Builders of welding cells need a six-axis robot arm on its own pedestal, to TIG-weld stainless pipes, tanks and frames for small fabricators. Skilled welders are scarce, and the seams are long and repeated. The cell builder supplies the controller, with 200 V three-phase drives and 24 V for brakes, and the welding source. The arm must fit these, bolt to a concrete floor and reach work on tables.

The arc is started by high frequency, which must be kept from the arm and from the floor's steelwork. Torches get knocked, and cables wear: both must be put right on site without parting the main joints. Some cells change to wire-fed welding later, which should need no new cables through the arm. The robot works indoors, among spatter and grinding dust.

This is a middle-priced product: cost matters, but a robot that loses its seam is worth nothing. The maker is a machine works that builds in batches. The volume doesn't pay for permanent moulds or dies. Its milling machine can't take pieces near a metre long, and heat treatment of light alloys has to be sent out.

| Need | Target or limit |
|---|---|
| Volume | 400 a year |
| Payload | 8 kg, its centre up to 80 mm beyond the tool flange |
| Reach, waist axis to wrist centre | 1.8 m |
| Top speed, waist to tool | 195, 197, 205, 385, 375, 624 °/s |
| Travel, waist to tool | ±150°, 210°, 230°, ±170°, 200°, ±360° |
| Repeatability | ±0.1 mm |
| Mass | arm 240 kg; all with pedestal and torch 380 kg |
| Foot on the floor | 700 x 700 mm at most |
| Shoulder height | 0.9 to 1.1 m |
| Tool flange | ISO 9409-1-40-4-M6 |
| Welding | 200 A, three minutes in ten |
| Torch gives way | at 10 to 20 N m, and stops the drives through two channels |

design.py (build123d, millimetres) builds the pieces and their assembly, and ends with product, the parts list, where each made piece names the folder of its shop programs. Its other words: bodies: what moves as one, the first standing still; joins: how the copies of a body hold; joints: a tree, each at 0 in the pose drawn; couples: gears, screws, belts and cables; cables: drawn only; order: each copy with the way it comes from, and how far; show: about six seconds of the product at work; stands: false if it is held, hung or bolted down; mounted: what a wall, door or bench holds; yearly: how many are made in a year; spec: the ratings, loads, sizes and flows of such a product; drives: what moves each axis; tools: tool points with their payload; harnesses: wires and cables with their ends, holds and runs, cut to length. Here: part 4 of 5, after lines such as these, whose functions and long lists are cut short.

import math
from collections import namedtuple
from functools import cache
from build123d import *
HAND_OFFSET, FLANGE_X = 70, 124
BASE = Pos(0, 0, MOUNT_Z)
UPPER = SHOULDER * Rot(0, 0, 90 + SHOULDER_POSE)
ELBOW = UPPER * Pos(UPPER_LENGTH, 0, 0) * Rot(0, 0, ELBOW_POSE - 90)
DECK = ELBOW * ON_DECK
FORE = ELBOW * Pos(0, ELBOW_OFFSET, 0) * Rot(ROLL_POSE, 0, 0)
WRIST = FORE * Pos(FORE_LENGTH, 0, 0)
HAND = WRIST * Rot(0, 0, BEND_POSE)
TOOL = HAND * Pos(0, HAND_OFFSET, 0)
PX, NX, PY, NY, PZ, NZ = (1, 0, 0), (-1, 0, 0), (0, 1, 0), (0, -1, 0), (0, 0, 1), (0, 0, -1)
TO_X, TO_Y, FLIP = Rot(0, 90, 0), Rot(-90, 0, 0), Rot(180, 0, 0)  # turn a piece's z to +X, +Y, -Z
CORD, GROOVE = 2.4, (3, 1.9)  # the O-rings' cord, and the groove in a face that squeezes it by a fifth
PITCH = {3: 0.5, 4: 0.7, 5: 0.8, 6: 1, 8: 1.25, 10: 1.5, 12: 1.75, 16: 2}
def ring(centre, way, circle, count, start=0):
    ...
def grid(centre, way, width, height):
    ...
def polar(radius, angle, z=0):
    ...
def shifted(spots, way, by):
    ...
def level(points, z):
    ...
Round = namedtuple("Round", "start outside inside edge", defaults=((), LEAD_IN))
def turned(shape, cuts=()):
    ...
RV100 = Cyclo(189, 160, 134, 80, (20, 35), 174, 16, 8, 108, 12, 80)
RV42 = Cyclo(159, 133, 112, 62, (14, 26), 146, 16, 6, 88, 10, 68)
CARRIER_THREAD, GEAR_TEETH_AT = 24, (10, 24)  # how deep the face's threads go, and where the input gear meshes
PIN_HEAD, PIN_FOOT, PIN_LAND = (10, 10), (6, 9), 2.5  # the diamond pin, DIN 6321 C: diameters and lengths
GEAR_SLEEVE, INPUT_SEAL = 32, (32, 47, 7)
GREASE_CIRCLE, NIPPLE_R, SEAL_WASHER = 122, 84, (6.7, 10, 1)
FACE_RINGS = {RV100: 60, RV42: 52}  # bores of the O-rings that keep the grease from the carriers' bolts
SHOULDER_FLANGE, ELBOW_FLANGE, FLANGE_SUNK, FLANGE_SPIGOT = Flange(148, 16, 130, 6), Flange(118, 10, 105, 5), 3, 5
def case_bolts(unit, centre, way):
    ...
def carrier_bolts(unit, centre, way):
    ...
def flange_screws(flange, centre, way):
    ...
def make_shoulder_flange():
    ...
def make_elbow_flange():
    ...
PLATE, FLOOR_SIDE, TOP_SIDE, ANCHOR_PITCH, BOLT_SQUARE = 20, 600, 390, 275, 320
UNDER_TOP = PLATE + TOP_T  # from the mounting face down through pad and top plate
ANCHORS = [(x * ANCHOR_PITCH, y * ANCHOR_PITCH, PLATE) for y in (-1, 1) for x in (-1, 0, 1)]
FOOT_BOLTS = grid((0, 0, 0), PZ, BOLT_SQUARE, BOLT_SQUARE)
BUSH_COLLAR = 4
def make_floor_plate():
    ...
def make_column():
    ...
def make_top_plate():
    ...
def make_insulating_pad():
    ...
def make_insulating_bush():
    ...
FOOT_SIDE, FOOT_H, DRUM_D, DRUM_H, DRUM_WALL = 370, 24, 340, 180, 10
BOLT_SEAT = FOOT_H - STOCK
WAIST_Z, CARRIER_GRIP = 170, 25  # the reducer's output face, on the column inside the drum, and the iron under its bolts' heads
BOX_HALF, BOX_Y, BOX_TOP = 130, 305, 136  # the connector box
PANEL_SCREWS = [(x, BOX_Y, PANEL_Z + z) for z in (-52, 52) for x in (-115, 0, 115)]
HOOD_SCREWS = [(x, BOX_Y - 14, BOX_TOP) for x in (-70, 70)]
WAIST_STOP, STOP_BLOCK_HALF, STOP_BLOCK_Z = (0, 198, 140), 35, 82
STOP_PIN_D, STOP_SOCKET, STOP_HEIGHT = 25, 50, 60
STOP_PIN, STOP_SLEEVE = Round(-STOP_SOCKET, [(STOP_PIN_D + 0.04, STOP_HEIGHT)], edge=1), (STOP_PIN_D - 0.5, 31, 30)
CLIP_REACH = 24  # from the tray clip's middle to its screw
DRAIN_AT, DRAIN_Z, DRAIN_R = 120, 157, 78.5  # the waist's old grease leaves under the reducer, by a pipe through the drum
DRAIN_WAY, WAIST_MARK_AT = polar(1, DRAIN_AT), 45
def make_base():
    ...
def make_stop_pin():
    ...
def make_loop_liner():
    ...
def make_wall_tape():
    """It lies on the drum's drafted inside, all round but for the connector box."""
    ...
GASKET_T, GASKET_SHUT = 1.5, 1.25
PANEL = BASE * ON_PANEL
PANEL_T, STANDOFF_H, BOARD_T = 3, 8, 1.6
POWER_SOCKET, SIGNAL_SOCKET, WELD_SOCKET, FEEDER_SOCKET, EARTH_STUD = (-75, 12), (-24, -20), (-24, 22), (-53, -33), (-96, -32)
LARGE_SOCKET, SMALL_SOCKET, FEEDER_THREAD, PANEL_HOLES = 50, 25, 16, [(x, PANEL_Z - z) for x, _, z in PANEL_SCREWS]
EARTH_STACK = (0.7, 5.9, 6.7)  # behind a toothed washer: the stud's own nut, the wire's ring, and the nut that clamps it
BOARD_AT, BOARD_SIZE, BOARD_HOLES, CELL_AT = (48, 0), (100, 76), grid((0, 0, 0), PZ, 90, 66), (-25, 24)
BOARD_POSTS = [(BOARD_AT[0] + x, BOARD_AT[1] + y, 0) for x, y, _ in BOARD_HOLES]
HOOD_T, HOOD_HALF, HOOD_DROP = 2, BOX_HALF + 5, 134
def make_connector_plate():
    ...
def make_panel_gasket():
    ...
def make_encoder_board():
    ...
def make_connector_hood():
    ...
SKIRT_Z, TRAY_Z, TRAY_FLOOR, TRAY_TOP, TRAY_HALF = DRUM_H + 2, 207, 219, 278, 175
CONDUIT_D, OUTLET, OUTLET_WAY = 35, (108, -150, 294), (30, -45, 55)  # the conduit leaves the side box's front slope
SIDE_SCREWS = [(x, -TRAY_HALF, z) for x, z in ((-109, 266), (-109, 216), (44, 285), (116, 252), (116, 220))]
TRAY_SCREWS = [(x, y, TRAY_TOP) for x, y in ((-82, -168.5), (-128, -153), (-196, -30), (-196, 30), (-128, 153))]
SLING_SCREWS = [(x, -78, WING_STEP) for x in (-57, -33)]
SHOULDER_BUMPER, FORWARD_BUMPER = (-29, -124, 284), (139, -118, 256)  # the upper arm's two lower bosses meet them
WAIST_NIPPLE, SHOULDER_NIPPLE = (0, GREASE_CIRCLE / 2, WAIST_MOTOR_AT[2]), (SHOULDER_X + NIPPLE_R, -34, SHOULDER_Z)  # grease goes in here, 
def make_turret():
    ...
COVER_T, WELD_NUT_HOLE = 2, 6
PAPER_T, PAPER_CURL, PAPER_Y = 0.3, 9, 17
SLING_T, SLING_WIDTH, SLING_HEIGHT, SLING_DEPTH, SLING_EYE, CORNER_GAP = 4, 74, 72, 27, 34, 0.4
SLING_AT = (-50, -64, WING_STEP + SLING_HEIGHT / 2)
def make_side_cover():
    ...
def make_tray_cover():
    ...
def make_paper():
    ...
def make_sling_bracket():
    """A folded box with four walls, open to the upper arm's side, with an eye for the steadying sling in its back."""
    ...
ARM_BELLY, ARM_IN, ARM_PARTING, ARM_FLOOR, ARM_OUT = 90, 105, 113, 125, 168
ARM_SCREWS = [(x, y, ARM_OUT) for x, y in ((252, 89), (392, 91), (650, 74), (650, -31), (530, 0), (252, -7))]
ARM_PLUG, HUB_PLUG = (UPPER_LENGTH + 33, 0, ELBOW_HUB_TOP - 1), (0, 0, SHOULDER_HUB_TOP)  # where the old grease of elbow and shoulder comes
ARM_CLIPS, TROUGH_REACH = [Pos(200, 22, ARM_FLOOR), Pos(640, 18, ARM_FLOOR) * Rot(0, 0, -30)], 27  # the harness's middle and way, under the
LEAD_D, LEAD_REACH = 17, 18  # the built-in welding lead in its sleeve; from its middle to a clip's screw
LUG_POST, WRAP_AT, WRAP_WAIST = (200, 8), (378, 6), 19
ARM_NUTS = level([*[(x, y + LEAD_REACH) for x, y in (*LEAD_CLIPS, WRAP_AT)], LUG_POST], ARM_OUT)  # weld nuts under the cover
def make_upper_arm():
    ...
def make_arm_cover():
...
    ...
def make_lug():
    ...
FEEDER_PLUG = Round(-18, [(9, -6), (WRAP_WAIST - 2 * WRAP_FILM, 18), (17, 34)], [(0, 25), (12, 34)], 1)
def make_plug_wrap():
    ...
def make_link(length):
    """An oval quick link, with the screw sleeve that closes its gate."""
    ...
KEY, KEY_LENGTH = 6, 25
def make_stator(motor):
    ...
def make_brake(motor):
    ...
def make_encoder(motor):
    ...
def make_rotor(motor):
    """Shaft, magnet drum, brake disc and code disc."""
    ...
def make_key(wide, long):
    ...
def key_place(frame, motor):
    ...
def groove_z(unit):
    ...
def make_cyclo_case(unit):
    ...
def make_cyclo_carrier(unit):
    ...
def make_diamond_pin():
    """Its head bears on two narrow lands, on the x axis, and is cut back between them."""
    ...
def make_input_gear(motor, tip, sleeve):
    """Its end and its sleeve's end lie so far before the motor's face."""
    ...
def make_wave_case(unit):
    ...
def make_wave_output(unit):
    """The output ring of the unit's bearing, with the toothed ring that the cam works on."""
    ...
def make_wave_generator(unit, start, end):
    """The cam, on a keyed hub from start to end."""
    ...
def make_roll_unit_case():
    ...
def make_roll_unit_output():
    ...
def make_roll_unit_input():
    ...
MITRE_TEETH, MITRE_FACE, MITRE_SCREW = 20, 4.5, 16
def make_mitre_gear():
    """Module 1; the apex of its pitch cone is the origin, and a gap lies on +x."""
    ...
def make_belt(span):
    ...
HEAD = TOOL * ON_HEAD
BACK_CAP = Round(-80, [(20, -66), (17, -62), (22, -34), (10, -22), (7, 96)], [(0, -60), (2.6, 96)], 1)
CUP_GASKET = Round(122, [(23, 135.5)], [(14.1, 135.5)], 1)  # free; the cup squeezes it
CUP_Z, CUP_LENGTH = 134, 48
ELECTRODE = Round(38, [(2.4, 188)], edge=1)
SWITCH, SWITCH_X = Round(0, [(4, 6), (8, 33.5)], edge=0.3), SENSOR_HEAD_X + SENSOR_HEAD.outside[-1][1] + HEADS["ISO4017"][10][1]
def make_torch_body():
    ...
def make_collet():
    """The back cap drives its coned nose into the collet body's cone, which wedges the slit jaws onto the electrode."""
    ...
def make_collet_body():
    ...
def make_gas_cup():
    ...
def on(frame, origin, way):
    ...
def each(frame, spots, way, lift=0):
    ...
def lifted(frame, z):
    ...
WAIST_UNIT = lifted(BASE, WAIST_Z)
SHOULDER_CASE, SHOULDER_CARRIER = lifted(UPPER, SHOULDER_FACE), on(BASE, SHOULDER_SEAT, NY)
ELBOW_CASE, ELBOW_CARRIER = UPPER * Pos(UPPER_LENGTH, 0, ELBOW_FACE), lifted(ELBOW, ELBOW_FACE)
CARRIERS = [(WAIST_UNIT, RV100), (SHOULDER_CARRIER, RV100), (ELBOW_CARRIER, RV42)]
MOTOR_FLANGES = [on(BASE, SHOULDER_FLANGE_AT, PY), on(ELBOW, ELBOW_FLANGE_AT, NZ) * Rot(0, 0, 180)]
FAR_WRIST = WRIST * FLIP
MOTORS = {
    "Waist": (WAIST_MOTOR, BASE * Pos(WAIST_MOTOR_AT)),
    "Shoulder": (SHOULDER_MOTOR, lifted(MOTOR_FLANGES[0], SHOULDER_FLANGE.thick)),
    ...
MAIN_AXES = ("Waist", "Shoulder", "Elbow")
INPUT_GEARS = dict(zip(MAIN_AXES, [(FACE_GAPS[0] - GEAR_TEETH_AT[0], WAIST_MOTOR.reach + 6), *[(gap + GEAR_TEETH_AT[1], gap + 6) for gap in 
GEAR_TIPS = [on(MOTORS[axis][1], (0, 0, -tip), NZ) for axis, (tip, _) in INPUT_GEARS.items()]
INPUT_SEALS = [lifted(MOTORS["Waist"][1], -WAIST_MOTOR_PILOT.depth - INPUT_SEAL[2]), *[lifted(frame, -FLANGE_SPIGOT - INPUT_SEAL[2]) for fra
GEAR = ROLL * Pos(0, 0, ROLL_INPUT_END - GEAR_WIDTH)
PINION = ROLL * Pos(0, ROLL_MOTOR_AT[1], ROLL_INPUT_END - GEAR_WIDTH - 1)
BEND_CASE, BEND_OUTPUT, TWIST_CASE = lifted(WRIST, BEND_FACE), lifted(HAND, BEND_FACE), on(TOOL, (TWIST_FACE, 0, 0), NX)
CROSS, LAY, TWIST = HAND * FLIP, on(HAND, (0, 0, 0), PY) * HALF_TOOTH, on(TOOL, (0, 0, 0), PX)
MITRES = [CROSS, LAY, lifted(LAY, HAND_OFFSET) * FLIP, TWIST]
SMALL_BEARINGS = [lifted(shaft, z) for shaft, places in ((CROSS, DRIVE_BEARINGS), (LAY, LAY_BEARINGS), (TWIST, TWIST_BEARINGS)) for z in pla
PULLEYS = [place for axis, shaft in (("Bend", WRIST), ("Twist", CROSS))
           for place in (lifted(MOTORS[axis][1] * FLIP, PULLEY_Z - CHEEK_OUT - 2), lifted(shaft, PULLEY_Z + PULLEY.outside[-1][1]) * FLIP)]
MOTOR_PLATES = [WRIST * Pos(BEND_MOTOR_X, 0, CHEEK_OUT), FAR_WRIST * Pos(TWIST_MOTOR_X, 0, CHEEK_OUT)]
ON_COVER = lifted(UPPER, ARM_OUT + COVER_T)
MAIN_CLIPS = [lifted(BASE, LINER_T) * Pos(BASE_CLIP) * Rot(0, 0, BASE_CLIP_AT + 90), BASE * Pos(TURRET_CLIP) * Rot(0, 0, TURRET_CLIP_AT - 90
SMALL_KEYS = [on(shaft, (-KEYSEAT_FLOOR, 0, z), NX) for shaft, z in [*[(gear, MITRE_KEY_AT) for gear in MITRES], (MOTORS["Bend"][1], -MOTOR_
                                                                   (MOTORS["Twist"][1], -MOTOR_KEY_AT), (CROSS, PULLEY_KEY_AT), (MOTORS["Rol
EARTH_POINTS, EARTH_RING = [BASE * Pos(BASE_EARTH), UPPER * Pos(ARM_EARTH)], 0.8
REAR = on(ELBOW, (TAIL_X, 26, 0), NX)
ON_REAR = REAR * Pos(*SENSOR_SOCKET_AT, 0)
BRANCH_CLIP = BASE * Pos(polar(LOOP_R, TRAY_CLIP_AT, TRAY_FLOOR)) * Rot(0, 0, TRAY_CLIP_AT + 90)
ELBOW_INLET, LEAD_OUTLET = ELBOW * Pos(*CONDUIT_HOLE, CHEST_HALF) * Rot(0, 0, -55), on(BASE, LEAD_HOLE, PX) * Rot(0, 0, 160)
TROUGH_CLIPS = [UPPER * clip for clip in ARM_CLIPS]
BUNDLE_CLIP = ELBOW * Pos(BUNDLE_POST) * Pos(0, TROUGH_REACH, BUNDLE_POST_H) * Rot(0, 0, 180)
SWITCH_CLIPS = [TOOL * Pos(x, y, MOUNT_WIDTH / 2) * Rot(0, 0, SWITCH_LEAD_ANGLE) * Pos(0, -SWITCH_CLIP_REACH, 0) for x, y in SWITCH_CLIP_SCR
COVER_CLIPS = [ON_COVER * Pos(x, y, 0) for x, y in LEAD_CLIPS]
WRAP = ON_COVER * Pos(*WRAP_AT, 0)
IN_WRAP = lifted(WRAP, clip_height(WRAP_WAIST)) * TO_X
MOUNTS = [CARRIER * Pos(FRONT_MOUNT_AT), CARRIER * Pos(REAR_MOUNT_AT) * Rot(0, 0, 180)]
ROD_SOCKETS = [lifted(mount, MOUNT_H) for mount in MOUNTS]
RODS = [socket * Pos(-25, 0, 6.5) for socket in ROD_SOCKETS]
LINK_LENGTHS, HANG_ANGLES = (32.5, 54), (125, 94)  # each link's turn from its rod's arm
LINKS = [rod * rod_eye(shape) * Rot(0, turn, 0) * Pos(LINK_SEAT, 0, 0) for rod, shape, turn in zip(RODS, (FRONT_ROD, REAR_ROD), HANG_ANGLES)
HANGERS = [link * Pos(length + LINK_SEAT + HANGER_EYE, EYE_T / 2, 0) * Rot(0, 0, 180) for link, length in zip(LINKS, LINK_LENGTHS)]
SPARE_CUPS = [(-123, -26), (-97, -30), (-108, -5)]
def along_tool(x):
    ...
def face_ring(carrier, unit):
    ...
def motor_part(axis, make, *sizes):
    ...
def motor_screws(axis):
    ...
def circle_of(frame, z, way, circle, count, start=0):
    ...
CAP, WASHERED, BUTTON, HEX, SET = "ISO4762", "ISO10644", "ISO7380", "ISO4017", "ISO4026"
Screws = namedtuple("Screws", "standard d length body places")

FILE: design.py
SCREWS = {name: Screws(*row) for name, row in {
    "Foot bolt": (HEX, 16, 100, "frame", each(BASE, FOOT_BOLTS, PZ, BOLT_SEAT + 3)),
    "Waist carrier bolt": (CAP, 12, 45, "frame", each(WAIST_UNIT, carrier_bolts(RV100, (0, 0, -CARRIER_GRIP), NZ), NZ)),
    "Base clip screw": (CAP, 6, 20, "frame", [lifted(MAIN_CLIPS[0], CLIP_T)]),
    "Panel screw": (BUTTON, 5, 12, "frame", each(BASE, PANEL_SCREWS, PY, GASKET_SHUT + PANEL_T)),
    "Hood screw": (BUTTON, 5, 10, "frame", each(BASE, HOOD_SCREWS, PZ, HOOD_T)),
    "Standoff screw": (BUTTON, 3, 6, "frame", each(PANEL, BOARD_POSTS, PZ, PANEL_T)),
    "Board screw": (BUTTON, 3, 5, "frame", each(PANEL, BOARD_POSTS, NZ, STANDOFF_H + BOARD_T)),
    "Earth stud": (HEX, 6, 20, "frame", [PANEL * Pos(*EARTH_STUD, PANEL_T)]),
    "Base earth screw": (CAP, 6, 12, "frame", [lifted(EARTH_POINTS[0], EARTH_STACK[0] + EARTH_RING)]),
    "Waist case screw": (CAP, 8, 30, "turret", each(WAIST_UNIT, case_bolts(RV100, (0, 0, RV100.flange[0]), NZ), NZ)),
    "Shoulder carrier bolt": (CAP, 12, 45, "turret", each(SHOULDER_CARRIER, carrier_bolts(RV100, (0, 0, -CARRIER_GRIP), NZ), NZ)),
    "Shoulder flange screw": (CAP, 6, 25, "turret", each(MOTOR_FLANGES[0], flange_screws(SHOULDER_FLANGE, (0, 0, SHOULDER_FLANGE.thick), PZ), PZ)),
    "Waist motor screw": (CAP, 8, 25, "turret", motor_screws("Waist")),
    "Shoulder motor screw": (CAP, 8, 25, "turret", motor_screws("Shoulder")),
    "Skirt clip screw": (CAP, 6, 12, "turret", [lifted(MAIN_CLIPS[1], CLIP_T)]),
    "Tray clip screw": (CAP, 6, 12, "turret", [BRANCH_CLIP * Pos(0, CLIP_REACH, CLIP_T)]),
    "Tunnel clip screw": (CAP, 6, 12, "turret", [lifted(MAIN_CLIPS[2], CLIP_T)]),
    "Side cover screw": (BUTTON, 5, 10, "turret", each(BASE, SIDE_SCREWS, NY, COVER_T)),
    "Tray cover screw": (BUTTON, 4, 8, "turret", each(BASE, TRAY_SCREWS, PZ, COVER_T)),
    "Sling bolt": (HEX, 8, 16, "turret", each(BASE, SLING_SCREWS, PZ, SLING_T)),
    "Shoulder case screw": (CAP, 8, 35, "upper arm", each(SHOULDER_CASE, case_bolts(RV100, (0, 0, RV100.flange[0]), NZ), NZ)),
    "Elbow case screw": (CAP, 6, 30, "upper arm", each(ELBOW_CASE, case_bolts(RV42, (0, 0, RV42.flange[0]), NZ), NZ)),
    "Trough clip screw": (CAP, 6, 12, "upper arm", [clip * Pos(0, TROUGH_REACH, CLIP_T) for clip in TROUGH_CLIPS]),
    "Arm earth screw": (CAP, 6, 12, "upper arm", [lifted(EARTH_POINTS[1], EARTH_STACK[0] + EARTH_RING)]),
    "Arm cover screw": (BUTTON, 5, 12, "upper arm", each(UPPER, ARM_SCREWS, PZ, COVER_T)),
    "Lead clip screw": (BUTTON, 4, 8, "upper arm", [clip * Pos(0, LEAD_REACH, CLIP_T) for clip in (*COVER_CLIPS, WRAP)]),
    "Lug screw": (CAP, 6, 10, "upper arm", [ON_COVER * Pos(*LUG_POST, POST_H + 3)]),
    "Elbow carrier bolt": (WASHERED, 10, 40, "elbow", each(ELBOW_CARRIER, carrier_bolts(RV42, (0, 0, -ELBOW_GRIP), NZ), NZ, ELBOW_WASHER[1])),
    "Elbow flange screw": (CAP, 5, 20, "elbow", each(MOTOR_FLANGES[1], flange_screws(ELBOW_FLANGE, (0, 0, ELBOW_FLANGE.thick), PZ), PZ)),
    "Elbow motor screw": (CAP, 5, 18, "elbow", motor_screws("Elbow")),
    "Motor cap screw": (CAP, 5, 16, "elbow", circle_of(ELBOW, CAP_FACE - CAP_RIM, NZ, CAP_CIRCLE, 4, 45)),
    "Rear cover screw": (BUTTON, 5, 12, "elbow", each(ELBOW, TAIL_SCREWS, NX, REAR_COVER.thick)),
    "Near chest screw": (BUTTON, 5, 8, "elbow", [on(ELBOW, *CHEST_SCREWS[0])]),
    "Far chest screw": (BUTTON, 5, 8, "elbow", [on(ELBOW, *CHEST_SCREWS[1])]),
    "Roll motor screw": (CAP, 3, 12, "elbow", motor_screws("Roll")),
    "Roll unit screw": (CAP, 4, 20, "elbow", circle_of(ROLL, ROLL_FLANGE, PZ, ROLL_CIRCLE, 8)),
    "Roll case screw": (CAP, 5, 30, "elbow", each(ROLL, ROLL_CAP_SCREWS, PZ)),
    "Bundle clip screw": (CAP, 6, 35, "elbow", [BUNDLE_CLIP * Pos(0, TROUGH_REACH, CLIP_T)]),
    "Carrier bolt": (HEX, 8, 20, "elbow", each(DECK, CARRIER_SCREWS, PY, COVER_T + CARRIER_T)),
    "Mount screw": (CAP, 5, 50, "elbow", [p for socket in ROD_SOCKETS for p in each(socket, SOCKET_SCREWS, PZ, SOCKET_H)]),
    "Rod screw": (HEX, 6, 12, "elbow", [p for socket in ROD_SOCKETS for p in each(socket, ROD_SET_SCREWS, PZ, 3.5)]),
    "Front hanger screw": (CAP, 5, 35, "elbow", each(HANGERS[0], [(x * HANGER_SCREW, -24, 0) for x in (-1, 1)], NY)),
    "Rear hanger screw": (CAP, 5, 35, "elbow", each(HANGERS[1], [(x * HANGER_SCREW, -24, 0) for x in (-1, 1)], NY)),
    "Roll hub screw": (CAP, 5, 45, "forearm", circle_of(HUB, HUB_END, PZ, ROLL_OUTPUT_CIRCLE, 8)),
    "Forearm screw": (CAP, 6, 18, "forearm", each(FORE, FORE_SCREWS, PX, FORE_FLANGE)),
    "Wrist screw": (CAP, 6, 20, "forearm", each(FORE, grid((FORE_END, 0, 0), NX, *WRIST_BOLTS), NX, FORE_FLANGE)),
    "Bend unit screw": (CAP, 3, 22, "forearm", each(BEND_CASE, wave_screws(BEND_UNIT, (0, 0, BEND_UNIT.shoulder), NZ), NZ)),
    "Bend cap screw": (CAP, 4, 14, "forearm", each(WRIST, level(BEND_CAP_SCREWS, BEND_CAP_TOP), PZ)),
    "Bend motor screw": (CAP, 3, 10, "forearm", motor_screws("Bend")),
    "Twist motor screw": (CAP, 3, 10, "forearm", motor_screws("Twist")),
    "Bend plate screw": (BUTTON, 4, 12, "forearm", circle_of(MOTOR_PLATES[0], MOTOR_PLATE.thick, PZ, 2 * PLATE_SCREW_Y, 2, 90)),
    "Twist plate screw": (BUTTON, 4, 12, "forearm", circle_of(MOTOR_PLATES[1], MOTOR_PLATE.thick, PZ, 2 * PLATE_SCREW_Y, 2, 90)),
    "Near cover screw": (CAP, 4, 16, "forearm", each(WRIST, level(WRIST_COVER_SCREWS, CHEEK_OUT + COVER_RIM - 1), PZ)),
    "Far cover screw": (CAP, 4, 16, "forearm", each(FAR_WRIST, level(WRIST_COVER_SCREWS, CHEEK_OUT + COVER_RIM - 1), PZ)),
    "Bend output screw": (CAP, 6, 14, "hand", each(HAND, BEND_SCREWS, NZ, BEND_WEB)),
    "Stub screw": (CAP, 4, 30, "hand", circle_of(CROSS, STUB_END, PZ, STUB_CIRCLE, 4, 45)),
    "Twist unit screw": (CAP, 3, 22, "hand", each(TWIST_CASE, wave_screws(TWIST_UNIT, (0, 0, TWIST_UNIT.shoulder), NZ), NZ)),
    "Twist cap screw": (CAP, 4, 16, "hand", each(HAND, grid(HAND_NOSE, PX, CAP_BOLTS, CAP_BOLTS), PX, CAP_STEP)),
    "Flange screw": (CAP, 3, 16, "tool", each(along_tool(TWIST_FACE), FLANGE_SCREWS, PZ)),
    "Adapter screw": (CAP, 6, 20, "tool", each(along_tool(FLANGE_X), ADAPTER_SCREWS, PZ)),
    "Insulator screw": (CAP, 5, 35, "tool", circle_of(along_tool(INSULATOR_X), 7, PZ, MOUNT_CIRCLE, 4)),
    "Sensor foot screw": (CAP, 5, 16, "tool", circle_of(along_tool(FOOT_X), 6, PZ, MOUNT_CIRCLE, 4, 45)),
    "Sensor head screw": (HEX, 10, 25, "tool", [along_tool(SENSOR_HEAD_X + SENSOR_HEAD.outside[-1][1])]),
    "Sensor seat screw": (CAP, 4, 16, "tool", circle_of(along_tool(SEAT_X), 0, NZ, SENSOR_CIRCLE, 4)),
    "Sensor cap screw": (CAP, 4, 35, "tool", circle_of(along_tool(SENSOR_CAP_X), 6, PZ, SENSOR_CIRCLE, 4, 45)),
    "Bracket screw": (CAP, 6, 30, "tool", each(TOOL, [(HOLDER_X, y, 0) for y in BRACKET_SCREW_Y], NX)),
    "Switch clip screw": (BUTTON, 3, 8, "tool", [clip * Pos(0, SWITCH_CLIP_REACH, CLIP_T) for clip in SWITCH_CLIPS]),
    "Block screw": (CAP, 6, 40, "tool", each(TOOL, [(x, BRACKET_LOW, 0) for x in BLOCK_SCREW_X], NY)),
    "Torch screw": (CAP, 5, 40, "tool", each(TOOL, ring((TORCH_SCREW_X, BLOCK_LOW + 32, 0), NY, 14, 2, 90), NY)),
    "Waist gear screw": (CAP, 6, 60, "waist rotor", [lifted(GEAR_TIPS[0], SEAL_WASHER[2])]),
    "Shoulder gear screw": (CAP, 6, 45, "shoulder rotor", [lifted(GEAR_TIPS[1], SEAL_WASHER[2])]),
    "Elbow gear screw": (CAP, 6, 40, "elbow rotor", [lifted(GEAR_TIPS[2], SEAL_WASHER[2])]),
    "Roll gear screw": (CAP, 3, 14, "roll input", circle_of(GEAR, 0, NZ, GEAR_CIRCLE, 4)),
    "Twist shaft screw": (BUTTON, 3, 6, "twist input", [lifted(TWIST, TWIST_HUB[1] + SHAFT_WASHER[2])]),
    "Pinion set screw": (SET, 3, 4, "roll rotor", [on(PINION, (SHAFT_FLAT + 4, 0, -4), PX)]),
}.items()}


# Dowels stand half in each of their two pieces: diameter, length, body, the piece that they are pressed into, their middles.
Dowels = namedtuple("Dowels", "d length body pressed places")
DOWELS = {name: Dowels(*row) for name, row in {
    "Hub dowel": (5, 12, "forearm", "Roll hub", each(HUB, [HUB_DOWEL], PZ)),
    "Wrist dowel": (5, 12, "forearm", "Forearm", each(FORE, [(FORE_END, WRIST_DOWEL_Y, 0)], PX)),
    "Twist dowel": (3, 10, "tool", "Tool flange", each(TOOL, [(TWIST_FACE, -FLANGE_PIN_R, 0)], PX)),
    "Flange dowel": (6, 12, "tool", "Tool flange", each(TOOL, [(FLANGE_X, FLANGE_CIRCLE / 2, 0)], PX)),
    "Head dowel": (4, 12, "tool", "Sensor foot", each(TOOL, [(SENSOR_HEAD_X, HEAD_DOWEL_R, 0)], PX)),
    "Bracket dowel": (4, 12, "tool", "Torch holder", each(TOOL, [(SENSOR_CAP_X, y, 0) for y in HOLDER_DOWEL_Y], PX)),
    "Block dowel": (4, 12, "tool", "Torch bracket", each(TOOL, [(x, BRACKET_TOP, z) for x, z in BLOCK_DOWELS], PY)),
    "Torch dowel": (4, 12, "tool", "Torch block", each(TOOL, TORCH_DOWELS, PY)),
}.items()}
FASTENERS = {**SCREWS, **DOWELS}


def dowels(name):
    d, length, _, _, places = DOWELS[name]
    return [lifted(place, -length / 2) * make_ring(0, d, length, 0.4) for place in places]


def screws(name):
    standard, d, length, _, places = SCREWS[name]
    return [place * make_screw(standard, d, length) for place in places]


def several(places, piece):
    return [place * piece for place in places]


if __name__ == "__main__":
    assembly = Compound(children=[
        Location() * make_floor_plate(),  # Floor plate-1
        Pos(0, 0, PLATE) * make_column(),  # Column-1
        lifted(BASE, -UNDER_TOP) * make_top_plate(),  # Top plate-1
        *several(each(Location(), ANCHORS, PZ, -PLATE), turned(ANCHOR)),  # Anchor
        *several(each(Location(), ANCHORS, PZ), make_ring(13, 24, 2.5)),  # Anchor washer
        *several(each(Location(), ANCHORS, PZ, 2.5), make_nut(12, 18, 10.8)),  # Anchor nut
        *several([BASE * Rot(0, 0, 90 * k) * Pos(BOLT_SQUARE / 2, BOLT_SQUARE / 2, -PLATE) for k in range(4)], make_insulating_pad()),  # Insulating pad
        *several(each(BASE, FOOT_BOLTS, PZ, -UNDER_TOP), make_insulating_bush()),  # Insulating bush
        *several(each(BASE, FOOT_BOLTS, PZ, BOLT_SEAT) + each(BASE, FOOT_BOLTS, NZ, UNDER_TOP + BUSH_COLLAR), make_ring(17, 30, 3)),  # Foot washer
        *several(each(BASE, FOOT_BOLTS, NZ, UNDER_TOP + BUSH_COLLAR + 3), make_lock_nut()),  # Foot nut
        BASE * make_base(),  # Base-1
        lifted(BASE, FOOT_H) * make_loop_liner(),  # Loop liner-1
        BASE * make_wall_tape(),  # Glide tape-1
        BASE * Pos(WAIST_STOP) * make_stop_pin(),  # Stop pin-1
        lifted(BASE * Pos(WAIST_STOP), STOP_HEIGHT - 1 - STOP_SLEEVE[2]) * make_ring(*STOP_SLEEVE),  # Stop sleeve-1
        on(BASE, polar(DRAIN_R, DRAIN_AT, DRAIN_Z), DRAIN_WAY) * turned(DRAIN_PIPE),  # Drain pipe-1
        lifted(PANEL, -GASKET_T) * make_panel_gasket(),  # Panel gasket-1
        PANEL * make_connector_plate(),  # Connector plate-1
        lifted(BASE, BOX_TOP) * make_connector_hood(),  # Connector hood-1
        PANEL * Pos(*POWER_SOCKET, 0) * make_socket(LARGE_SOCKET),  # Power socket-1
        PANEL * Pos(*SIGNAL_SOCKET, 0) * make_socket(SMALL_SOCKET),  # Signal socket-1
        PANEL * Pos(*WELD_SOCKET, 0) * make_socket(SMALL_SOCKET),  # Welding socket-1
        PANEL * Pos(*FEEDER_SOCKET, 0) * turned(M12_SOCKET),  # Feeder socket-1
        PANEL * Pos(*FEEDER_SOCKET, PANEL_T) * make_nut(FEEDER_THREAD, 19, 3),  # Feeder socket nut-1
        PANEL * Pos(*POWER_SOCKET, PANEL_T) * make_nut(LARGE_SOCKET, 55, 5),  # Large lock nut-1
        *several([PANEL * Pos(*spot, PANEL_T) for spot in (SIGNAL_SOCKET, WELD_SOCKET)], make_nut(SMALL_SOCKET, 30, 4)),  # Small lock nut
        *several([on(PANEL, (*EARTH_STUD, 0), NZ), *EARTH_POINTS], make_ring(6.4, 11, EARTH_STACK[0])),  # Earth washer
        *several([on(PANEL, (*EARTH_STUD, -z), NZ) for z in EARTH_STACK[::2]], make_nut(6, 10, 5.2)),  # Earth nut
        *several(each(PANEL, BOARD_POSTS, NZ), make_nut(3, 5.5, STANDOFF_H)),  # Standoff
        on(PANEL, (*BOARD_AT, -STANDOFF_H), NZ) * make_encoder_board(),  # Encoder board-1
        *several([on(BASE, FORWARD_BUMPER, PX), BASE * Pos(SHOULDER_BUMPER)], turned(BUMPER)),  # Bumper
        BASE * make_turret(),  # Turret-1
        WAIST_UNIT * make_cyclo_case(RV100),  # Waist reducer case-1
        WAIST_UNIT * make_cyclo_carrier(RV100),  # Waist reducer carrier-1
        motor_part("Waist", make_input_gear, *INPUT_GEARS["Waist"]),  # Waist input gear-1
        SHOULDER_CASE * make_cyclo_case(RV100),  # Shoulder reducer case-1
        SHOULDER_CARRIER * make_cyclo_carrier(RV100),  # Shoulder reducer carrier-1
        motor_part("Shoulder", make_input_gear, *INPUT_GEARS["Shoulder"]),  # Shoulder input gear-1
        ELBOW_CASE * make_cyclo_case(RV42),  # Elbow reducer case-1
        ELBOW_CARRIER * make_cyclo_carrier(RV42),  # Elbow reducer carrier-1
        motor_part("Elbow", make_input_gear, *INPUT_GEARS["Elbow"]),  # Elbow input gear-1
        *several([frame * Pos(0, unit.pin_circle / 2, 0) for frame, unit in CARRIERS], make_diamond_pin()),  # Diamond pin
        MOTOR_FLANGES[0] * make_shoulder_flange(),  # Shoulder flange-1
        MOTOR_FLANGES[1] * make_elbow_flange(),  # Elbow flange-1
        *several([lifted(case, groove_z(RV100)) for case in (WAIST_UNIT, SHOULDER_CASE)], make_o_ring(RV100.pilot - 4, CORD)),  # Large O-ring
        lifted(ELBOW_CASE, groove_z(RV42)) * make_o_ring(RV42.pilot - 4, CORD),  # Elbow O-ring-1
        face_ring(WAIST_UNIT, RV100),  # Waist face O-ring-1
        face_ring(SHOULDER_CARRIER, RV100),  # Shoulder face O-ring-1
        face_ring(ELBOW_CARRIER, RV42),  # Elbow face O-ring-1
        *several(GEAR_TIPS, make_ring(*SEAL_WASHER)),  # Seal washer
        *several(INPUT_SEALS, make_ring(*INPUT_SEAL, 0.5)),  # Input seal
        *several([key_place(*MOTORS[axis][::-1]) for axis in MAIN_AXES], make_key(KEY, KEY_LENGTH)),  # Motor key
        motor_part("Waist", make_stator),  # Waist motor-1
        motor_part("Waist", make_rotor),  # Waist rotor-1
        motor_part("Waist", make_brake),  # Waist brake-1
        motor_part("Waist", make_encoder),  # Waist encoder-1
        motor_part("Shoulder", make_stator),  # Shoulder motor-1
        motor_part("Shoulder", make_rotor),  # Shoulder rotor-1
        motor_part("Shoulder", make_brake),  # Shoulder brake-1
        motor_part("Shoulder", make_encoder),  # Shoulder encoder-1
        motor_part("Elbow", make_stator),  # Elbow motor-1
        motor_part("Elbow", make_rotor),  # Elbow rotor-1
        motor_part("Elbow", make_brake),  # Elbow brake-1
        motor_part("Elbow", make_encoder),  # Elbow encoder-1
        motor_part("Roll", make_stator),  # Roll motor-1
        motor_part("Roll", make_rotor),  # Roll rotor-1
        motor_part("Roll", make_brake),  # Roll brake-1
        motor_part("Roll", make_encoder),  # Roll encoder-1
        motor_part("Bend", make_stator),  # Bend motor-1
        motor_part("Bend", make_rotor),  # Bend rotor-1
        motor_part("Bend", make_brake),  # Bend brake-1
        motor_part("Bend", make_encoder),  # Bend encoder-1
        motor_part("Twist", make_stator),  # Twist motor-1
        motor_part("Twist", make_rotor),  # Twist rotor-1
        motor_part("Twist", make_brake),  # Twist brake-1
        motor_part("Twist", make_encoder),  # Twist encoder-1
        *several([BASE * Pos(WAIST_NIPPLE), on(BASE, SHOULDER_NIPPLE, PX), on(ELBOW, ELBOW_NIPPLE, NY), on(ROLL, ROLL_NIPPLE, PX)], turned(NIPPLE)),  # Grease nipple
        *several([on(BASE, polar(DRAIN_R + DRAIN_LENGTH, DRAIN_AT, DRAIN_Z), DRAIN_WAY), UPPER * Pos(ARM_PLUG)], turned(PLUG)),  # Grease plug
        *several([UPPER * Pos(HUB_PLUG), on(ROLL, ROLL_PLUG, PY), *[on(HAND, spot, way) for spot, way, _ in HAND_PORTS]], turned(PIPE_PLUG)),  # Pipe plug
        *several(SMALL_KEYS, make_key(SMALL_KEY, SMALL_KEY_LENGTH)),  # Hub key
        *several(MAIN_CLIPS[:2], make_twin_clip(MAIN_BUNDLE)),  # Harness clip
        MAIN_CLIPS[2] * make_twin_clip(TUNNEL_BUNDLE),  # Tunnel clip-1
        BRANCH_CLIP * make_clip(BRANCH_BUNDLE, CLIP_REACH, 6),  # Tray clip-1
        on(BASE, (0, -TRAY_HALF, 0), NY) * make_side_cover(),  # Side cover-1
        lifted(BASE, TRAY_TOP) * make_tray_cover(),  # Tray cover-1
        lifted(BASE, TRAY_TOP + COVER_T) * make_paper(),  # Paper-1
        *several(each(BASE, level(SPARE_CUPS, TRAY_TOP + COVER_T + PAPER_T), PZ), make_gas_cup()),  # Spare cup
        BASE * Pos(SLING_AT) * make_sling_bracket(),  # Sling bracket-1
        on(BASE, OUTLET, OUTLET_WAY) * turned(GLAND),  # Conduit grommet-1
        ELBOW_INLET * make_spout(ELBOW_SPOUT),  # Elbow grommet-1
        LEAD_OUTLET * make_spout(LEAD_SPOUT),  # Lead grommet-1
        UPPER * make_upper_arm(),  # Upper arm-1
        *several(TROUGH_CLIPS, make_clip(CONDUIT_D, TROUGH_REACH, 6)),  # Trough clip
        lifted(UPPER, ARM_OUT) * make_arm_cover(),  # Arm cover-1
        *several(each(UPPER, ARM_NUTS, NZ), make_weld_nut()),  # Weld nut
        *several(COVER_CLIPS, make_clip(LEAD_D, LEAD_REACH, 4)),  # Lead clip
        ON_COVER * Pos(*LUG_POST, 0) * turned(POST),  # Lug post-1
        ON_COVER * Pos(*LUG_POST, POST_H) * make_lug(),  # Cable lug-1
        WRAP * make_clip(WRAP_WAIST, LEAD_REACH, 4),  # Wrap clip-1
        WRAP * make_plug_wrap(),  # Plug wrap-1

        IN_WRAP * turned(FEEDER_PLUG),  # Feeder plug-1
        ELBOW * make_elbow_housing(),  # Elbow housing-1
        on(ELBOW, (0, 0, CAP_FACE), NZ) * make_motor_cap(),  # Motor cap-1
        REAR * make_rear_cover(),  # Rear cover-1
        ON_REAR * turned(SENSOR_SOCKET),  # Sensor socket-1
        lifted(ON_REAR, REAR_COVER.thick) * make_nut(10, 13, 2.5),  # Sensor socket nut-1
        DECK * TO_Y * make_deck_cover(),  # Deck cover-1
        ROLL * make_roll_case(),  # Roll case-1
        on(ROLL, TIE_POST_AT, NZ) * turned(Round(-8, [(5, 0), (10, TIE_POST_LENGTH)])),  # Tie post-1
        ROLL * make_roll_unit_case(),  # Roll circular spline-1
        HUB * make_roll_unit_output(),  # Roll flexspline-1
        ROLL * make_roll_unit_input(),  # Roll wave generator-1
        GEAR * make_roll_gear(),  # Roll gear-1
        PINION * make_roll_pinion(),  # Roll pinion-1
        lifted(ROLL, TUBE_SEAL_Z) * make_ring(*TUBE_SEAL, 0.5),  # Tube seal-1
        HUB * make_wire_tube(),  # Wire tube-1
        HUB * make_roll_spacer(),  # Roll spacer-1
        lifted(ROLL, ROLL_BEARING_Z) * make_roller_race(True),  # Roll bearing outer-1
        lifted(HUB, ROLL_BEARING_Z) * make_roller_race(False),  # Roll bearing inner-1
        ROLL * make_roll_cap(),  # Roll cap-1
        HUB * make_roll_hub(),  # Roll hub-1
        FORE * make_forearm(),  # Forearm-1
        WRIST * make_wrist_housing(),  # Wrist housing-1
        *several([lifted(side, CHEEK_OUT) for side in (WRIST, FAR_WRIST)], make_wrist_cover()),  # Wrist cover
        WRIST * Pos(TIE_BAR_AT) * make_ring(0, 8, TIE_BAR_LENGTH, 0.5),  # Tie bar-1
        *several(MOTOR_PLATES, make_motor_plate()),  # Motor plate
        *several(PULLEYS, make_pulley()),  # Pulley
        *several([on(pulley, (SHAFT_FLAT + 6, 0, 5.5), PX) for pulley in PULLEYS], make_screw(SET, 3, 6)),  # Pulley set screw
        lifted(WRIST, PULLEY_Z) * make_belt(BEND_MOTOR_X),  # Bend belt-1
        lifted(FAR_WRIST, PULLEY_Z) * make_belt(TWIST_MOTOR_X),  # Twist belt-1
        BEND_CASE * make_wave_case(BEND_UNIT),  # Bend circular spline-1
        BEND_OUTPUT * make_wave_output(BEND_UNIT),  # Bend flexspline-1
        BEND_CASE * make_wave_generator(BEND_UNIT, *[z - BEND_FACE for z in BEND_HUB]),  # Bend wave generator-1
        WRIST * make_bend_shaft(),  # Bend shaft-1
        lifted(WRIST, BUSH_END) * make_ring(*BEND_SLEEVE),  # Bend sleeve-1
        HAND * make_bend_bush(),  # Bend bush-1
        WRIST * make_bend_cap(),  # Bend cap-1
        lifted(WRIST, CAP_BEARING_Z) * make_race(CAP_BEARING, True),  # Cap bearing outer-1
        lifted(WRIST, CAP_BEARING_Z) * make_race(CAP_BEARING, False),  # Cap bearing inner-1
        lifted(HAND, BEND_FACE) * make_race(WEB_BEARING, True),  # Web bearing outer-1
        lifted(WRIST, BEND_FACE) * make_race(WEB_BEARING, False),  # Web bearing inner-1
        HAND * make_hand(),  # Hand-1
        CROSS * make_bend_stub(),  # Bend stub-1
        lifted(CROSS, STUB_BEARING_Z) * make_race(STUB_BEARING, True),  # Stub bearing outer-1
        lifted(CROSS, STUB_BEARING_Z) * make_race(STUB_BEARING, False),  # Stub bearing inner-1
        CROSS * make_drive_shaft(),  # Drive shaft-1
        TWIST * make_twist_shaft(),  # Twist shaft-1
        lifted(TWIST, TWIST_HUB[1]) * make_ring(*SHAFT_WASHER),  # Shaft washer-1
        LAY * make_lay_shaft(),  # Lay shaft-1
        *several(MITRES, make_mitre_gear()),  # Mitre gear
        *several([on(gear, (SHAFT_FLAT + 4, 0, MITRE_SCREW), PX) for gear in MITRES], make_screw(SET, 3, 4)),  # Mitre set screw
        *several(SMALL_BEARINGS, make_race(SMALL_BEARING, True)),  # Shaft bearing outer
        *several(SMALL_BEARINGS, make_race(SMALL_BEARING, False)),  # Shaft bearing inner
        *several([lifted(LAY, SNAP_Y), lifted(TWIST, SNAP_X), lifted(CROSS, DRIVE_BEARINGS[0] - SNAP_RING[2])], make_snap_ring()),  # Snap ring
        lifted(LAY, HAND_TOP - 9) * make_ring(0, SMALL_BEARING[1], 6.5, 0.5),  # End cap seal-1
        TWIST_CASE * make_wave_case(TWIST_UNIT),  # Twist circular spline-1
        TWIST_CASE * make_wave_output(TWIST_UNIT),  # Twist flexspline-1
        TWIST_CASE * make_wave_generator(TWIST_UNIT, *[TWIST_FACE - x for x in TWIST_HUB[::-1]]),  # Twist wave generator-1
        along_tool(HAND_FRONT) * make_twist_cap(),  # Twist cap-1
        along_tool(HAND_FRONT + FLANGE_SEAL_Z) * make_ring(*FLANGE_SEAL, 0.5),  # Flange seal-1
        along_tool(TWIST_FACE) * make_tool_flange(),  # Tool flange-1
        along_tool(FLANGE_X) * make_adapter(),  # Adapter-1
        along_tool(SPACER_X) * make_spacer(),  # Spacer-1
        along_tool(INSULATOR_X) * make_insulator(),  # Insulator-1
        along_tool(FOOT_X) * make_sensor_foot(),  # Sensor foot-1
        along_tool(SEAT_X) * make_sensor_seat(),  # Sensor seat-1
        along_tool(SENSOR_HEAD_X) * make_sensor_head(),  # Sensor head-1
        *several(circle_of(along_tool(SEAT_X), 0, PZ, PIN_CIRCLE, BALLS, PINS_AT), make_sensor_pin()),  # Sensor pin
        along_tool(SENSOR_HEAD_X + HEAD_T) * make_sensor_spring(),  # Sensor spring-1
        along_tool(HOLDER_X) * make_torch_holder(),  # Torch holder-1
        along_tool(SENSOR_CAP_X) * make_sensor_cap(),  # Sensor cap-1
        along_tool(SWITCH_X) * turned(SWITCH),  # Collision switch-1
        along_tool(SWITCH_PLATE_X) * make_switch_plate(),  # Switch plate-1
        along_tool(SWITCH_PLATE_X) * FLIP * make_nut(8, 13, 4),  # Switch nut-1
        lifted(TOOL, -MOUNT_WIDTH / 2) * make_torch_bracket(),  # Torch bracket-1
        *several(SWITCH_CLIPS, make_clip(SWITCH_LEAD, SWITCH_CLIP_REACH, 3)),  # Switch clip
        lifted(TOOL, -MOUNT_WIDTH / 2) * make_torch_block(),  # Torch block-1
        on(TOOL, (0, BLOCK_STEP, 0), PY) * make_block_plate(),  # Block plate-1
        TOOL * make_torch_body(),  # Torch body-1
        HEAD * turned(BACK_CAP),  # Back cap-1
        HEAD * make_collet(),  # Collet-1
        HEAD * make_collet_body(),  # Collet body-1
        HEAD * turned(CUP_GASKET),  # Cup gasket-1
        lifted(HEAD, CUP_Z) * make_gas_cup(),  # Gas cup-1
        HEAD * turned(ELECTRODE),  # Electrode-1
        ELBOW * Pos(BUNDLE_POST) * make_ring(6.4, 10, BUNDLE_POST_H),  # Bundle post-1
        BUNDLE_CLIP * make_clip(BUNDLE_D, TROUGH_REACH, 6),  # Bundle clip-1
        CARRIER * make_carrier(),  # Carrier-1
        *several([CARRIER * Pos(x, 0, z - CARRIER_T - NUT_PLATE.thick) for x, _, z in (FRONT_MOUNT_AT, REAR_MOUNT_AT)], make_nut_plate()),  # Nut plate
        MOUNTS[0] * make_front_mount(),  # Front mount-1
        MOUNTS[1] * make_rear_mount(),  # Rear mount-1
        *several(ROD_SOCKETS, make_rod_socket()),  # Rod socket
        RODS[0] * make_front_rod(),  # Front rod-1
        RODS[1] * make_rear_rod(),  # Rear rod-1
        *several([on(socket, (0, -16, 6.5), PY) for socket in ROD_SOCKETS], make_ring(2.4, ROD_PIN, 32, 0.3)),  # Rod pin
        LINKS[0] * make_link(LINK_LENGTHS[0]),  # Short link-1
        LINKS[1] * make_link(LINK_LENGTHS[1]),  # Long link-1
        *several([lifted(hanger, -HANGER_T / 2) for hanger in HANGERS], make_hanger()),  # Hanger
        *several([lifted(hanger * FLIP, -HANGER_T / 2) for hanger in HANGERS], make_hanger_cap()),  # Hanger cap
        *screws("Foot bolt"),  # Foot bolt
        *screws("Waist carrier bolt"),  # Waist carrier bolt
        *screws("Base clip screw"),  # Base clip screw
        *screws("Panel screw"),  # Panel screw
        *screws("Hood screw"),  # Hood screw
        *screws("Standoff screw"),  # Standoff screw
        *screws("Board screw"),  # Board screw
        *screws("Earth stud"),  # Earth stud
        *screws("Waist case screw"),  # Waist case screw
        *screws("Shoulder case screw"),  # Shoulder case screw
        *screws("Waist motor screw"),  # Waist motor screw
        *screws("Shoulder motor screw"),  # Shoulder motor screw
        *screws("Skirt clip screw"),  # Skirt clip screw
        *screws("Tray clip screw"),  # Tray clip screw
        *screws("Tunnel clip screw"),  # Tunnel clip screw
        *screws("Side cover screw"),  # Side cover screw
        *screws("Tray cover screw"),  # Tray cover screw
        *screws("Sling bolt"),  # Sling bolt
        *screws("Shoulder carrier bolt"),  # Shoulder carrier bolt
        *screws("Elbow carrier bolt"),  # Elbow carrier bolt
        *screws("Trough clip screw"),  # Trough clip screw
        *screws("Arm cover screw"),  # Arm cover screw
        *screws("Lead clip screw"),  # Lead clip screw
        *screws("Lug screw"),  # Lug screw
        *screws("Elbow case screw"),  # Elbow case screw
        *screws("Elbow motor screw"),  # Elbow motor screw
        *screws("Motor cap screw"),  # Motor cap screw
        *screws("Rear cover screw"),  # Rear cover screw
        *screws("Roll motor screw"),  # Roll motor screw
        *screws("Roll unit screw"),  # Roll unit screw
        *screws("Roll case screw"),  # Roll case screw
        *screws("Bundle clip screw"),  # Bundle clip screw
        *screws("Carrier bolt"),  # Carrier bolt
        *screws("Mount screw"),  # Mount screw
        *screws("Rod screw"),  # Rod screw
        *screws("Front hanger screw"),  # Front hanger screw
        *screws("Rear hanger screw"),  # Rear hanger screw
        *screws("Roll hub screw"),  # Roll hub screw
        *screws("Forearm screw"),  # Forearm screw
        *screws("Wrist screw"),  # Wrist screw
        *screws("Bend unit screw"),  # Bend unit screw
        *screws("Bend motor screw"),  # Bend motor screw
        *screws("Twist motor screw"),  # Twist motor screw
        *screws("Bend plate screw"),  # Bend plate screw
        *screws("Twist plate screw"),  # Twist plate screw
        *screws("Near cover screw"),  # Near cover screw
        *screws("Far cover screw"),  # Far cover screw
        *screws("Bend output screw"),  # Bend output screw
        *screws("Stub screw"),  # Stub screw
        *screws("Twist unit screw"),  # Twist unit screw
        *screws("Twist cap screw"),  # Twist cap screw
        *screws("Flange screw"),  # Flange screw
        *screws("Adapter screw"),  # Adapter screw
        *screws("Insulator screw"),  # Insulator screw
        *screws("Sensor foot screw"),  # Sensor foot screw
        *screws("Sensor head screw"),  # Sensor head screw
        *screws("Sensor cap screw"),  # Sensor cap screw
        *screws("Bracket screw"),  # Bracket screw
        *screws("Block screw"),  # Block screw
        *screws("Torch screw"),  # Torch screw
        *screws("Waist gear screw"),  # Waist gear screw
        *screws("Shoulder gear screw"),  # Shoulder gear screw
        *screws("Elbow gear screw"),  # Elbow gear screw
        *screws("Roll gear screw"),  # Roll gear screw
        *screws("Pinion set screw"),  # Pinion set screw
        *screws("Base earth screw"),  # Base earth screw
        *screws("Arm earth screw"),  # Arm earth screw
        *screws("Sensor seat screw"),  # Sensor seat screw
        *screws("Shoulder flange screw"),  # Shoulder flange screw
        *screws("Elbow flange screw"),  # Elbow flange screw
        *screws("Near chest screw"),  # Near chest screw
        *screws("Far chest screw"),  # Far chest screw
        *screws("Bend cap screw"),  # Bend cap screw
        *screws("Twist shaft screw"),  # Twist shaft screw
        *screws("Switch clip screw"),  # Switch clip screw
        *dowels("Hub dowel"),  # Hub dowel
        *dowels("Wrist dowel"),  # Wrist dowel
        *dowels("Twist dowel"),  # Twist dowel
        *dowels("Flange dowel"),  # Flange dowel
        *dowels("Head dowel"),  # Head dowel
        *dowels("Bracket dowel"),  # Bracket dowel
        *dowels("Block dowel"),  # Block dowel
        *dowels("Torch dowel"),  # Torch dowel
    ])

# ---------------------------------------------------------------- pieces
WHITE, GREY, LILAC, ORANGE, BROWN = "#dcd6cf paint", "#56545a paint", "#b9afb8 paint", "#c8693c plastic", "#8a4e30 plastic"
CAST_ALLOY, ALLOY, SHEET, MILD, TOUGH, PHENOLIC = "aluminium A356", "aluminium 6061-T6", "steel DC01", "mild steel S235", "alloy steel 42CrMo4", "phenolic laminate"
MADE = {
    "Floor plate": (MILD, LILAC), "Column": (MILD, LILAC), "Top plate": (MILD, LILAC), "Insulating pad": (PHENOLIC, ORANGE), "Insulating bush": (PHENOLIC, ORANGE),
    "Base": ("cast iron", GREY), "Connector plate": (SHEET, GREY), "Connector hood": (SHEET, GREY), "Encoder board": ("FR4", "green plastic"),
    "Stop pin": ("structural steel S355", "blackened steel"), "Loop liner": ("acetal (POM)", "white plastic"), "Panel gasket": ("rubber NBR", "black rubber"),
    "Turret": ("ductile iron", GREY), "Side cover": (SHEET, GREY), "Tray cover": (SHEET, GREY), "Sling bracket": (MILD, GREY),
    "Shoulder flange": (ALLOY, "aluminium"), "Elbow flange": (ALLOY, "aluminium"),
    "Upper arm": (CAST_ALLOY, WHITE), "Arm cover": (SHEET, WHITE), "Elbow housing": (CAST_ALLOY, WHITE), "Motor cap": (CAST_ALLOY, WHITE), "Rear cover": (SHEET, WHITE), "Deck cover": (SHEET, WHITE),
    "Roll case": (ALLOY, WHITE), "Roll cap": ("steel C45", WHITE), "Roll spacer": ("steel C45", "steel"), "Roll hub": ("steel C45", WHITE), "Wire tube": ("steel C45", "steel"), "Roll gear": (TOUGH, "steel"), "Roll pinion": (TOUGH, "steel"),
    "Forearm": (CAST_ALLOY, WHITE), "Wrist housing": (CAST_ALLOY, WHITE), "Wrist cover": (CAST_ALLOY, WHITE), "Motor plate": (SHEET, "zinc steel"), "Pulley": (ALLOY, "aluminium"),
    "Hand": (CAST_ALLOY, WHITE), "Bend stub": (ALLOY, "aluminium"), "Drive shaft": (TOUGH, "steel"), "Lay shaft": (TOUGH, "steel"), "Twist shaft": (TOUGH, "steel"),
    "Bend shaft": (TOUGH, "steel"), "Bend bush": ("steel C45", "steel"), "Bend cap": ("steel C45", "blackened steel"), "Twist cap": (ALLOY, WHITE), "Tool flange": (TOUGH, "blackened steel"),
    "Adapter": (ALLOY, "polished aluminium"), "Spacer": (ALLOY, "polished aluminium"), "Insulator": (PHENOLIC, "#a8734f plastic"), "Sensor foot": ("steel C45", "blackened steel"),
    "Sensor seat": ("steel C45", "blackened steel"), "Sensor head": (TOUGH, "blackened steel"), "Sensor spring": ("spring steel", "steel"), "Sensor cap": (ALLOY, "#6e3428 paint"),
    "Switch plate": (SHEET, "zinc steel"), "Torch holder": (ALLOY, "aluminium"), "Torch bracket": (ALLOY, "aluminium"), "Torch block": (PHENOLIC, BROWN), "Block plate": (MILD, "zinc steel"),
    "Carrier": (SHEET, "#323234 paint"), "Front mount": ("acetal (POM)", "#1f6fb8 plastic"), "Rear mount": ("acetal (POM)", "#1f6fb8 plastic"), "Rod socket": (MILD, "blackened steel"),
    "Nut plate": (MILD, "zinc steel"), "Front rod": (TOUGH, "blackened steel"), "Rear rod": (TOUGH, "blackened steel"), "Hanger": (ALLOY, "aluminium"), "Hanger cap": (ALLOY, "aluminium"),
}


def bought(name, material, finish=None, grams=None, threads=(), **more):
    return {"bought": name, "material": material, "finish": finish or material, **({"grams": grams} if grams else {}), **({"threads": list(threads)} if threads else {}), **more}


def thread(d, z0, z1, male=False, pitch=None):
    return {"male": male, "d": d, "pitch": pitch or PITCH[d], "from": (0, 0, z0), "to": (0, 0, z1)}


def tapped(spots, way, d, depth):
    return [{"male": False, "d": d, "pitch": PITCH[d], "from": a, "to": b} for a, b in zip(spots, shifted(spots, way, -depth))]


def servo(axis, rating, grams):
    motor, name = MOTORS[axis][0], f"AC servo motor 200 V {rating}, with 24 V brake, absolute encoder and sealed shaft"
    return {f"{axis} motor": bought(name, "steel", "black paint", round(0.6 * grams)), f"{axis} brake": bought(name, "steel", "black paint", round(0.17 * grams)),
            f"{axis} encoder": bought(name, "aluminium", "black paint", round(0.05 * grams)),
            f"{axis} rotor": bought(name, "steel", None, round(0.18 * grams), [thread(6, -motor.reach, 19 - motor.reach)] if axis in MAIN_AXES else [])}


def cycloidal(axis, unit, name, grams):
    return {f"{axis} reducer case": bought(name, "steel", "blackened steel", round(0.36 * grams)),
            f"{axis} reducer carrier": bought(name, "steel", None, round(0.62 * grams), tapped(carrier_bolts(unit, (0, 0, 0), NZ), NZ, unit.bolt, CARRIER_THREAD)),
            f"{axis} input gear": bought(name, "steel", None, round(0.02 * grams))}


def strain_wave(axis, name, grams, output, generator=()):
    return {f"{axis} circular spline": bought(name, "steel", None, grams[0]), f"{axis} flexspline": bought(name, "steel", None, grams[1], output),
            f"{axis} wave generator": bought(name, "steel", None, grams[2], generator)}


def output_threads(unit):
    return tapped(output_screws(unit, (0, 0, 0), NZ), NZ, unit.screw, unit.thread)


RUBBER = ("rubber NBR", "black rubber")
PIECES = {
    **{name: {"folder": name.lower().replace(" ", "_"), "material": material, "finish": finish} for name, (material, finish) in MADE.items()},
    **{name: {"bought": f"{s.standard} M{s.d}x{s.length}", "finish": "zinc steel"} for name, s in SCREWS.items()},
    **{name: {"bought": f"ISO2338 {pin.d}x{pin.length}"} for name, pin in DOWELS.items()},
    **servo("Waist", "1.5 kW 4.77 N m", 5600), **servo("Shoulder", "2.5 kW 7.96 N m", 7600), **servo("Elbow", "1 kW 3.18 N m", 3700),
    **servo("Roll", "150 W 0.48 N m", 850), **servo("Bend", "100 W 0.32 N m", 650), **servo("Twist", "100 W 0.32 N m", 650),
    **cycloidal("Waist", RV100, "cycloidal reducer RV-100N, ratio 141, with main bearings", 13000),
    **cycloidal("Shoulder", RV100, "cycloidal reducer RV-100N, ratio 141 (140 at the case), with main bearings", 13000),
    **cycloidal("Elbow", RV42, "cycloidal reducer RV-42N, ratio 141 (140 at the case), with main bearings", 6300),
    **strain_wave("Roll", "strain wave reducer size 25 hollow, ratio 30, with crossed roller bearing", (500, 620, 330), tapped(ring((0, 0, ROLL_FACE), PZ, ROLL_OUTPUT_CIRCLE, 8), PZ, 5, 13),
                  tapped(ring((0, 0, ROLL_INPUT_END), NZ, GEAR_CIRCLE, 4), NZ, 3, 9)),
    **strain_wave("Bend", "strain wave reducer size 20, flat cup unit (CSD-2UH), ratio 100, with crossed roller bearing and keyed hub", (390, 200, 60), output_threads(BEND_UNIT)),
    **strain_wave("Twist", "strain wave reducer size 14, simple hat unit (SHG-2S), ratio 50, with crossed roller bearing and keyed hub", (230, 140, 40), output_threads(TWIST_UNIT)),
    "Anchor": bought("floor anchor stud M12", "steel", "zinc steel", threads=[thread(12, 48, 10, True)]),
    "Anchor washer": {"bought": "ISO7089 M12"}, "Anchor nut": {"bought": "ISO4032 M12"}, "Foot washer": {"bought": "ISO7089 M16"}, "Foot nut": {"bought": "ISO7040 M16"},
    "Pulley set screw": {"bought": "ISO4026 M3x6"}, "Mitre set screw": {"bought": "ISO4026 M3x4"},
    "Earth washer": bought("toothed lock washer DIN 6798 A 6.4", "steel", "zinc steel"), "Earth nut": {"bought": "ISO4032 M6"},
    "Weld nut": bought("hexagon weld nut DIN 929 M4", MILD, "steel", threads=[thread(4, -0.6, 3.5)]), "Seal washer": bought("bonded seal washer 6.7 x 10 x 1", "steel", "zinc steel"),
    "Sensor pin": bought(f"locating pin, hardened, ball head {BALL_D} on a shank {PIN_SHANK} n6", "steel"),
    "Sensor cap screw": bought("socket cap screw M4 x 35, threaded to the head", "steel", "zinc steel", threads=[thread(4, 0, -35, True)]),
    "Power socket": bought("panel socket, 37 poles, 500 V, 41 A on the main motors' contacts and 13 A on the rest, potted back", "aluminium", None, 170, [thread(LARGE_SOCKET, 28, 1, True, 1.5)]),
    "Signal socket": bought("panel socket M23, 19 poles, screened", "brass", "nickel", 60, [thread(SMALL_SOCKET, 28, 1, True, 1.5)]),
    "Welding socket": bought("insulated welding panel socket 35-50", "brass", "black plastic", 90, [thread(SMALL_SOCKET, 28, 1, True, 1.5)]),
    "Feeder socket": bought("panel socket M12, 4 poles, 4 A", "brass", "nickel", 20, [thread(FEEDER_THREAD, 9, 1, True, 1.5)]),
    "Feeder socket nut": bought("lock nut M16x1.5", "brass", "nickel", threads=[thread(FEEDER_THREAD, 0, 3, pitch=1.5)]),
    "Feeder plug": bought("cable plug M12, 4 poles, 4 A, moulded on", "PA6", "black plastic", 25),
    "Sensor socket": bought("panel socket M8, 5 poles, screened", "brass", "nickel", 8, [thread(10, 11, 1, True, 0.75)]),
    "Sensor socket nut": bought("lock nut M10x0.75", "brass", "nickel", threads=[thread(10, 0, 2.5, pitch=0.75)]),
    "Large lock nut": bought("lock nut M50x1.5", "brass", "nickel", threads=[thread(LARGE_SOCKET, 0, 5, pitch=1.5)]),
    "Small lock nut": bought("lock nut M25x1.5", "brass", "nickel", threads=[thread(25, 0, 4, pitch=1.5)]),
    "Standoff": bought(f"hexagon spacer M3 x {STANDOFF_H}", "brass", threads=[thread(3, 0, STANDOFF_H)]),
    "Bumper": bought("stop buffer 25 x 20, urethane on a steel core with an M12 stud, class 8.8", "steel", "#4a484c plastic", 50, [thread(12, 0, BUMPER.start, True)]),
    "Diamond pin": bought(f"diamond locating pin DIN 6321 C {PIN_HEAD[0]} x {PIN_HEAD[1]}, hardened", "steel"),
    "Elbow carrier bolt": bought("socket cap screw M10 x 40, class 12.9, with a captive hardened washer", "steel", "blackened steel", threads=[thread(10, -8, -40, True)]),
    "Stop sleeve": bought("urethane sleeve 24.5 x 31 x 30", "TPU", "#4a484c plastic"), "Glide tape": bought("self-adhesive glide tape, 0.5 x 148", "UHMW-PE", "white plastic", 48, flexible=True),
    "Drain pipe": bought(f"grease extension M8 x {DRAIN_LENGTH}, sealant on its thread", "steel", "zinc steel", threads=[thread(8, 0, DRAIN_PIPE.start, True), thread(8, DRAIN_LENGTH, DRAIN_LENGTH - 11)]),
    "Pipe plug": bought("socket pipe plug M8, sealant on its thread", "steel", "zinc steel", threads=[thread(8, -0.5, PIPE_PLUG.start, True)]),
    "Snap ring": bought("snap ring for bores SB 26", "spring steel", "blackened steel", flexible=True),
    "Hub key": bought(f"parallel key DIN 6885 A {SMALL_KEY} x {SMALL_KEY} x {SMALL_KEY_LENGTH}", "steel"), "Rod pin": bought(f"spring pin ISO 8752 {ROD_PIN} x 32", "spring steel", "blackened steel"),
    "Grease nipple": bought("grease nipple M8, sealant on its thread", "steel", "zinc steel", threads=[thread(8, 0, -7, True)]),
    "Grease plug": bought("screw plug M8 with a captive seal", "steel", "zinc steel", threads=[thread(8, 0, -8, True)]),
    "Large O-ring": {"bought": f"ORING {RV100.pilot - 4}x{CORD}"}, "Elbow O-ring": {"bought": f"ORING {RV42.pilot - 4}x{CORD}"},
    **{f"{axis} face O-ring": {"bought": f"ORING {FACE_RINGS[unit]}x{CORD}"} for axis, (_, unit) in zip(MAIN_AXES, CARRIERS)},
    "Input seal": bought("shaft seal 32 x 47 x 7", *RUBBER), "Flange seal": bought("shaft seal 55 x 63 x 5", *RUBBER), "End cap seal": bought("end cap seal 26 x 6.5", *RUBBER),
    "Motor key": bought(f"parallel key DIN 6885 A {KEY} x {KEY} x {KEY_LENGTH}", "steel"),
    "Harness clip": bought(f"cushioned twin clip {MAIN_BUNDLE} and {WELD_LEAD}", "steel", "zinc steel"), "Tunnel clip": bought(f"cushioned twin clip {TUNNEL_BUNDLE} and {WELD_LEAD}", "steel", "zinc steel"),
    "Trough clip": bought(f"cushioned P-clip {CONDUIT_D}", "steel", "zinc steel"), "Switch clip": bought(f"cushioned P-clip {SWITCH_LEAD}", "steel", "zinc steel"),
    "Tray clip": bought(f"cushioned P-clip {BRANCH_BUNDLE}", "steel", "zinc steel"), "Tie bar": {"bought": f"ISO2338 8x{TIE_BAR_LENGTH}"},
    "Tie post": bought(f"spacer stud M5 x {TIE_POST_LENGTH}", "steel", "zinc steel", threads=[thread(5, 0, -8, True)]),
    "Lead clip": bought(f"nylon P-clip {LEAD_D}", "PA6", "white plastic"), "Wrap clip": bought(f"nylon P-clip {WRAP_WAIST}", "PA6", "black plastic", flexible=True),
    "Bundle clip": bought(f"cushioned P-clip {BUNDLE_D}", "steel", "black rubber"), "Bundle post": bought(f"spacer sleeve 6.4 x 10 x {BUNDLE_POST_H}", "steel", "zinc steel"),
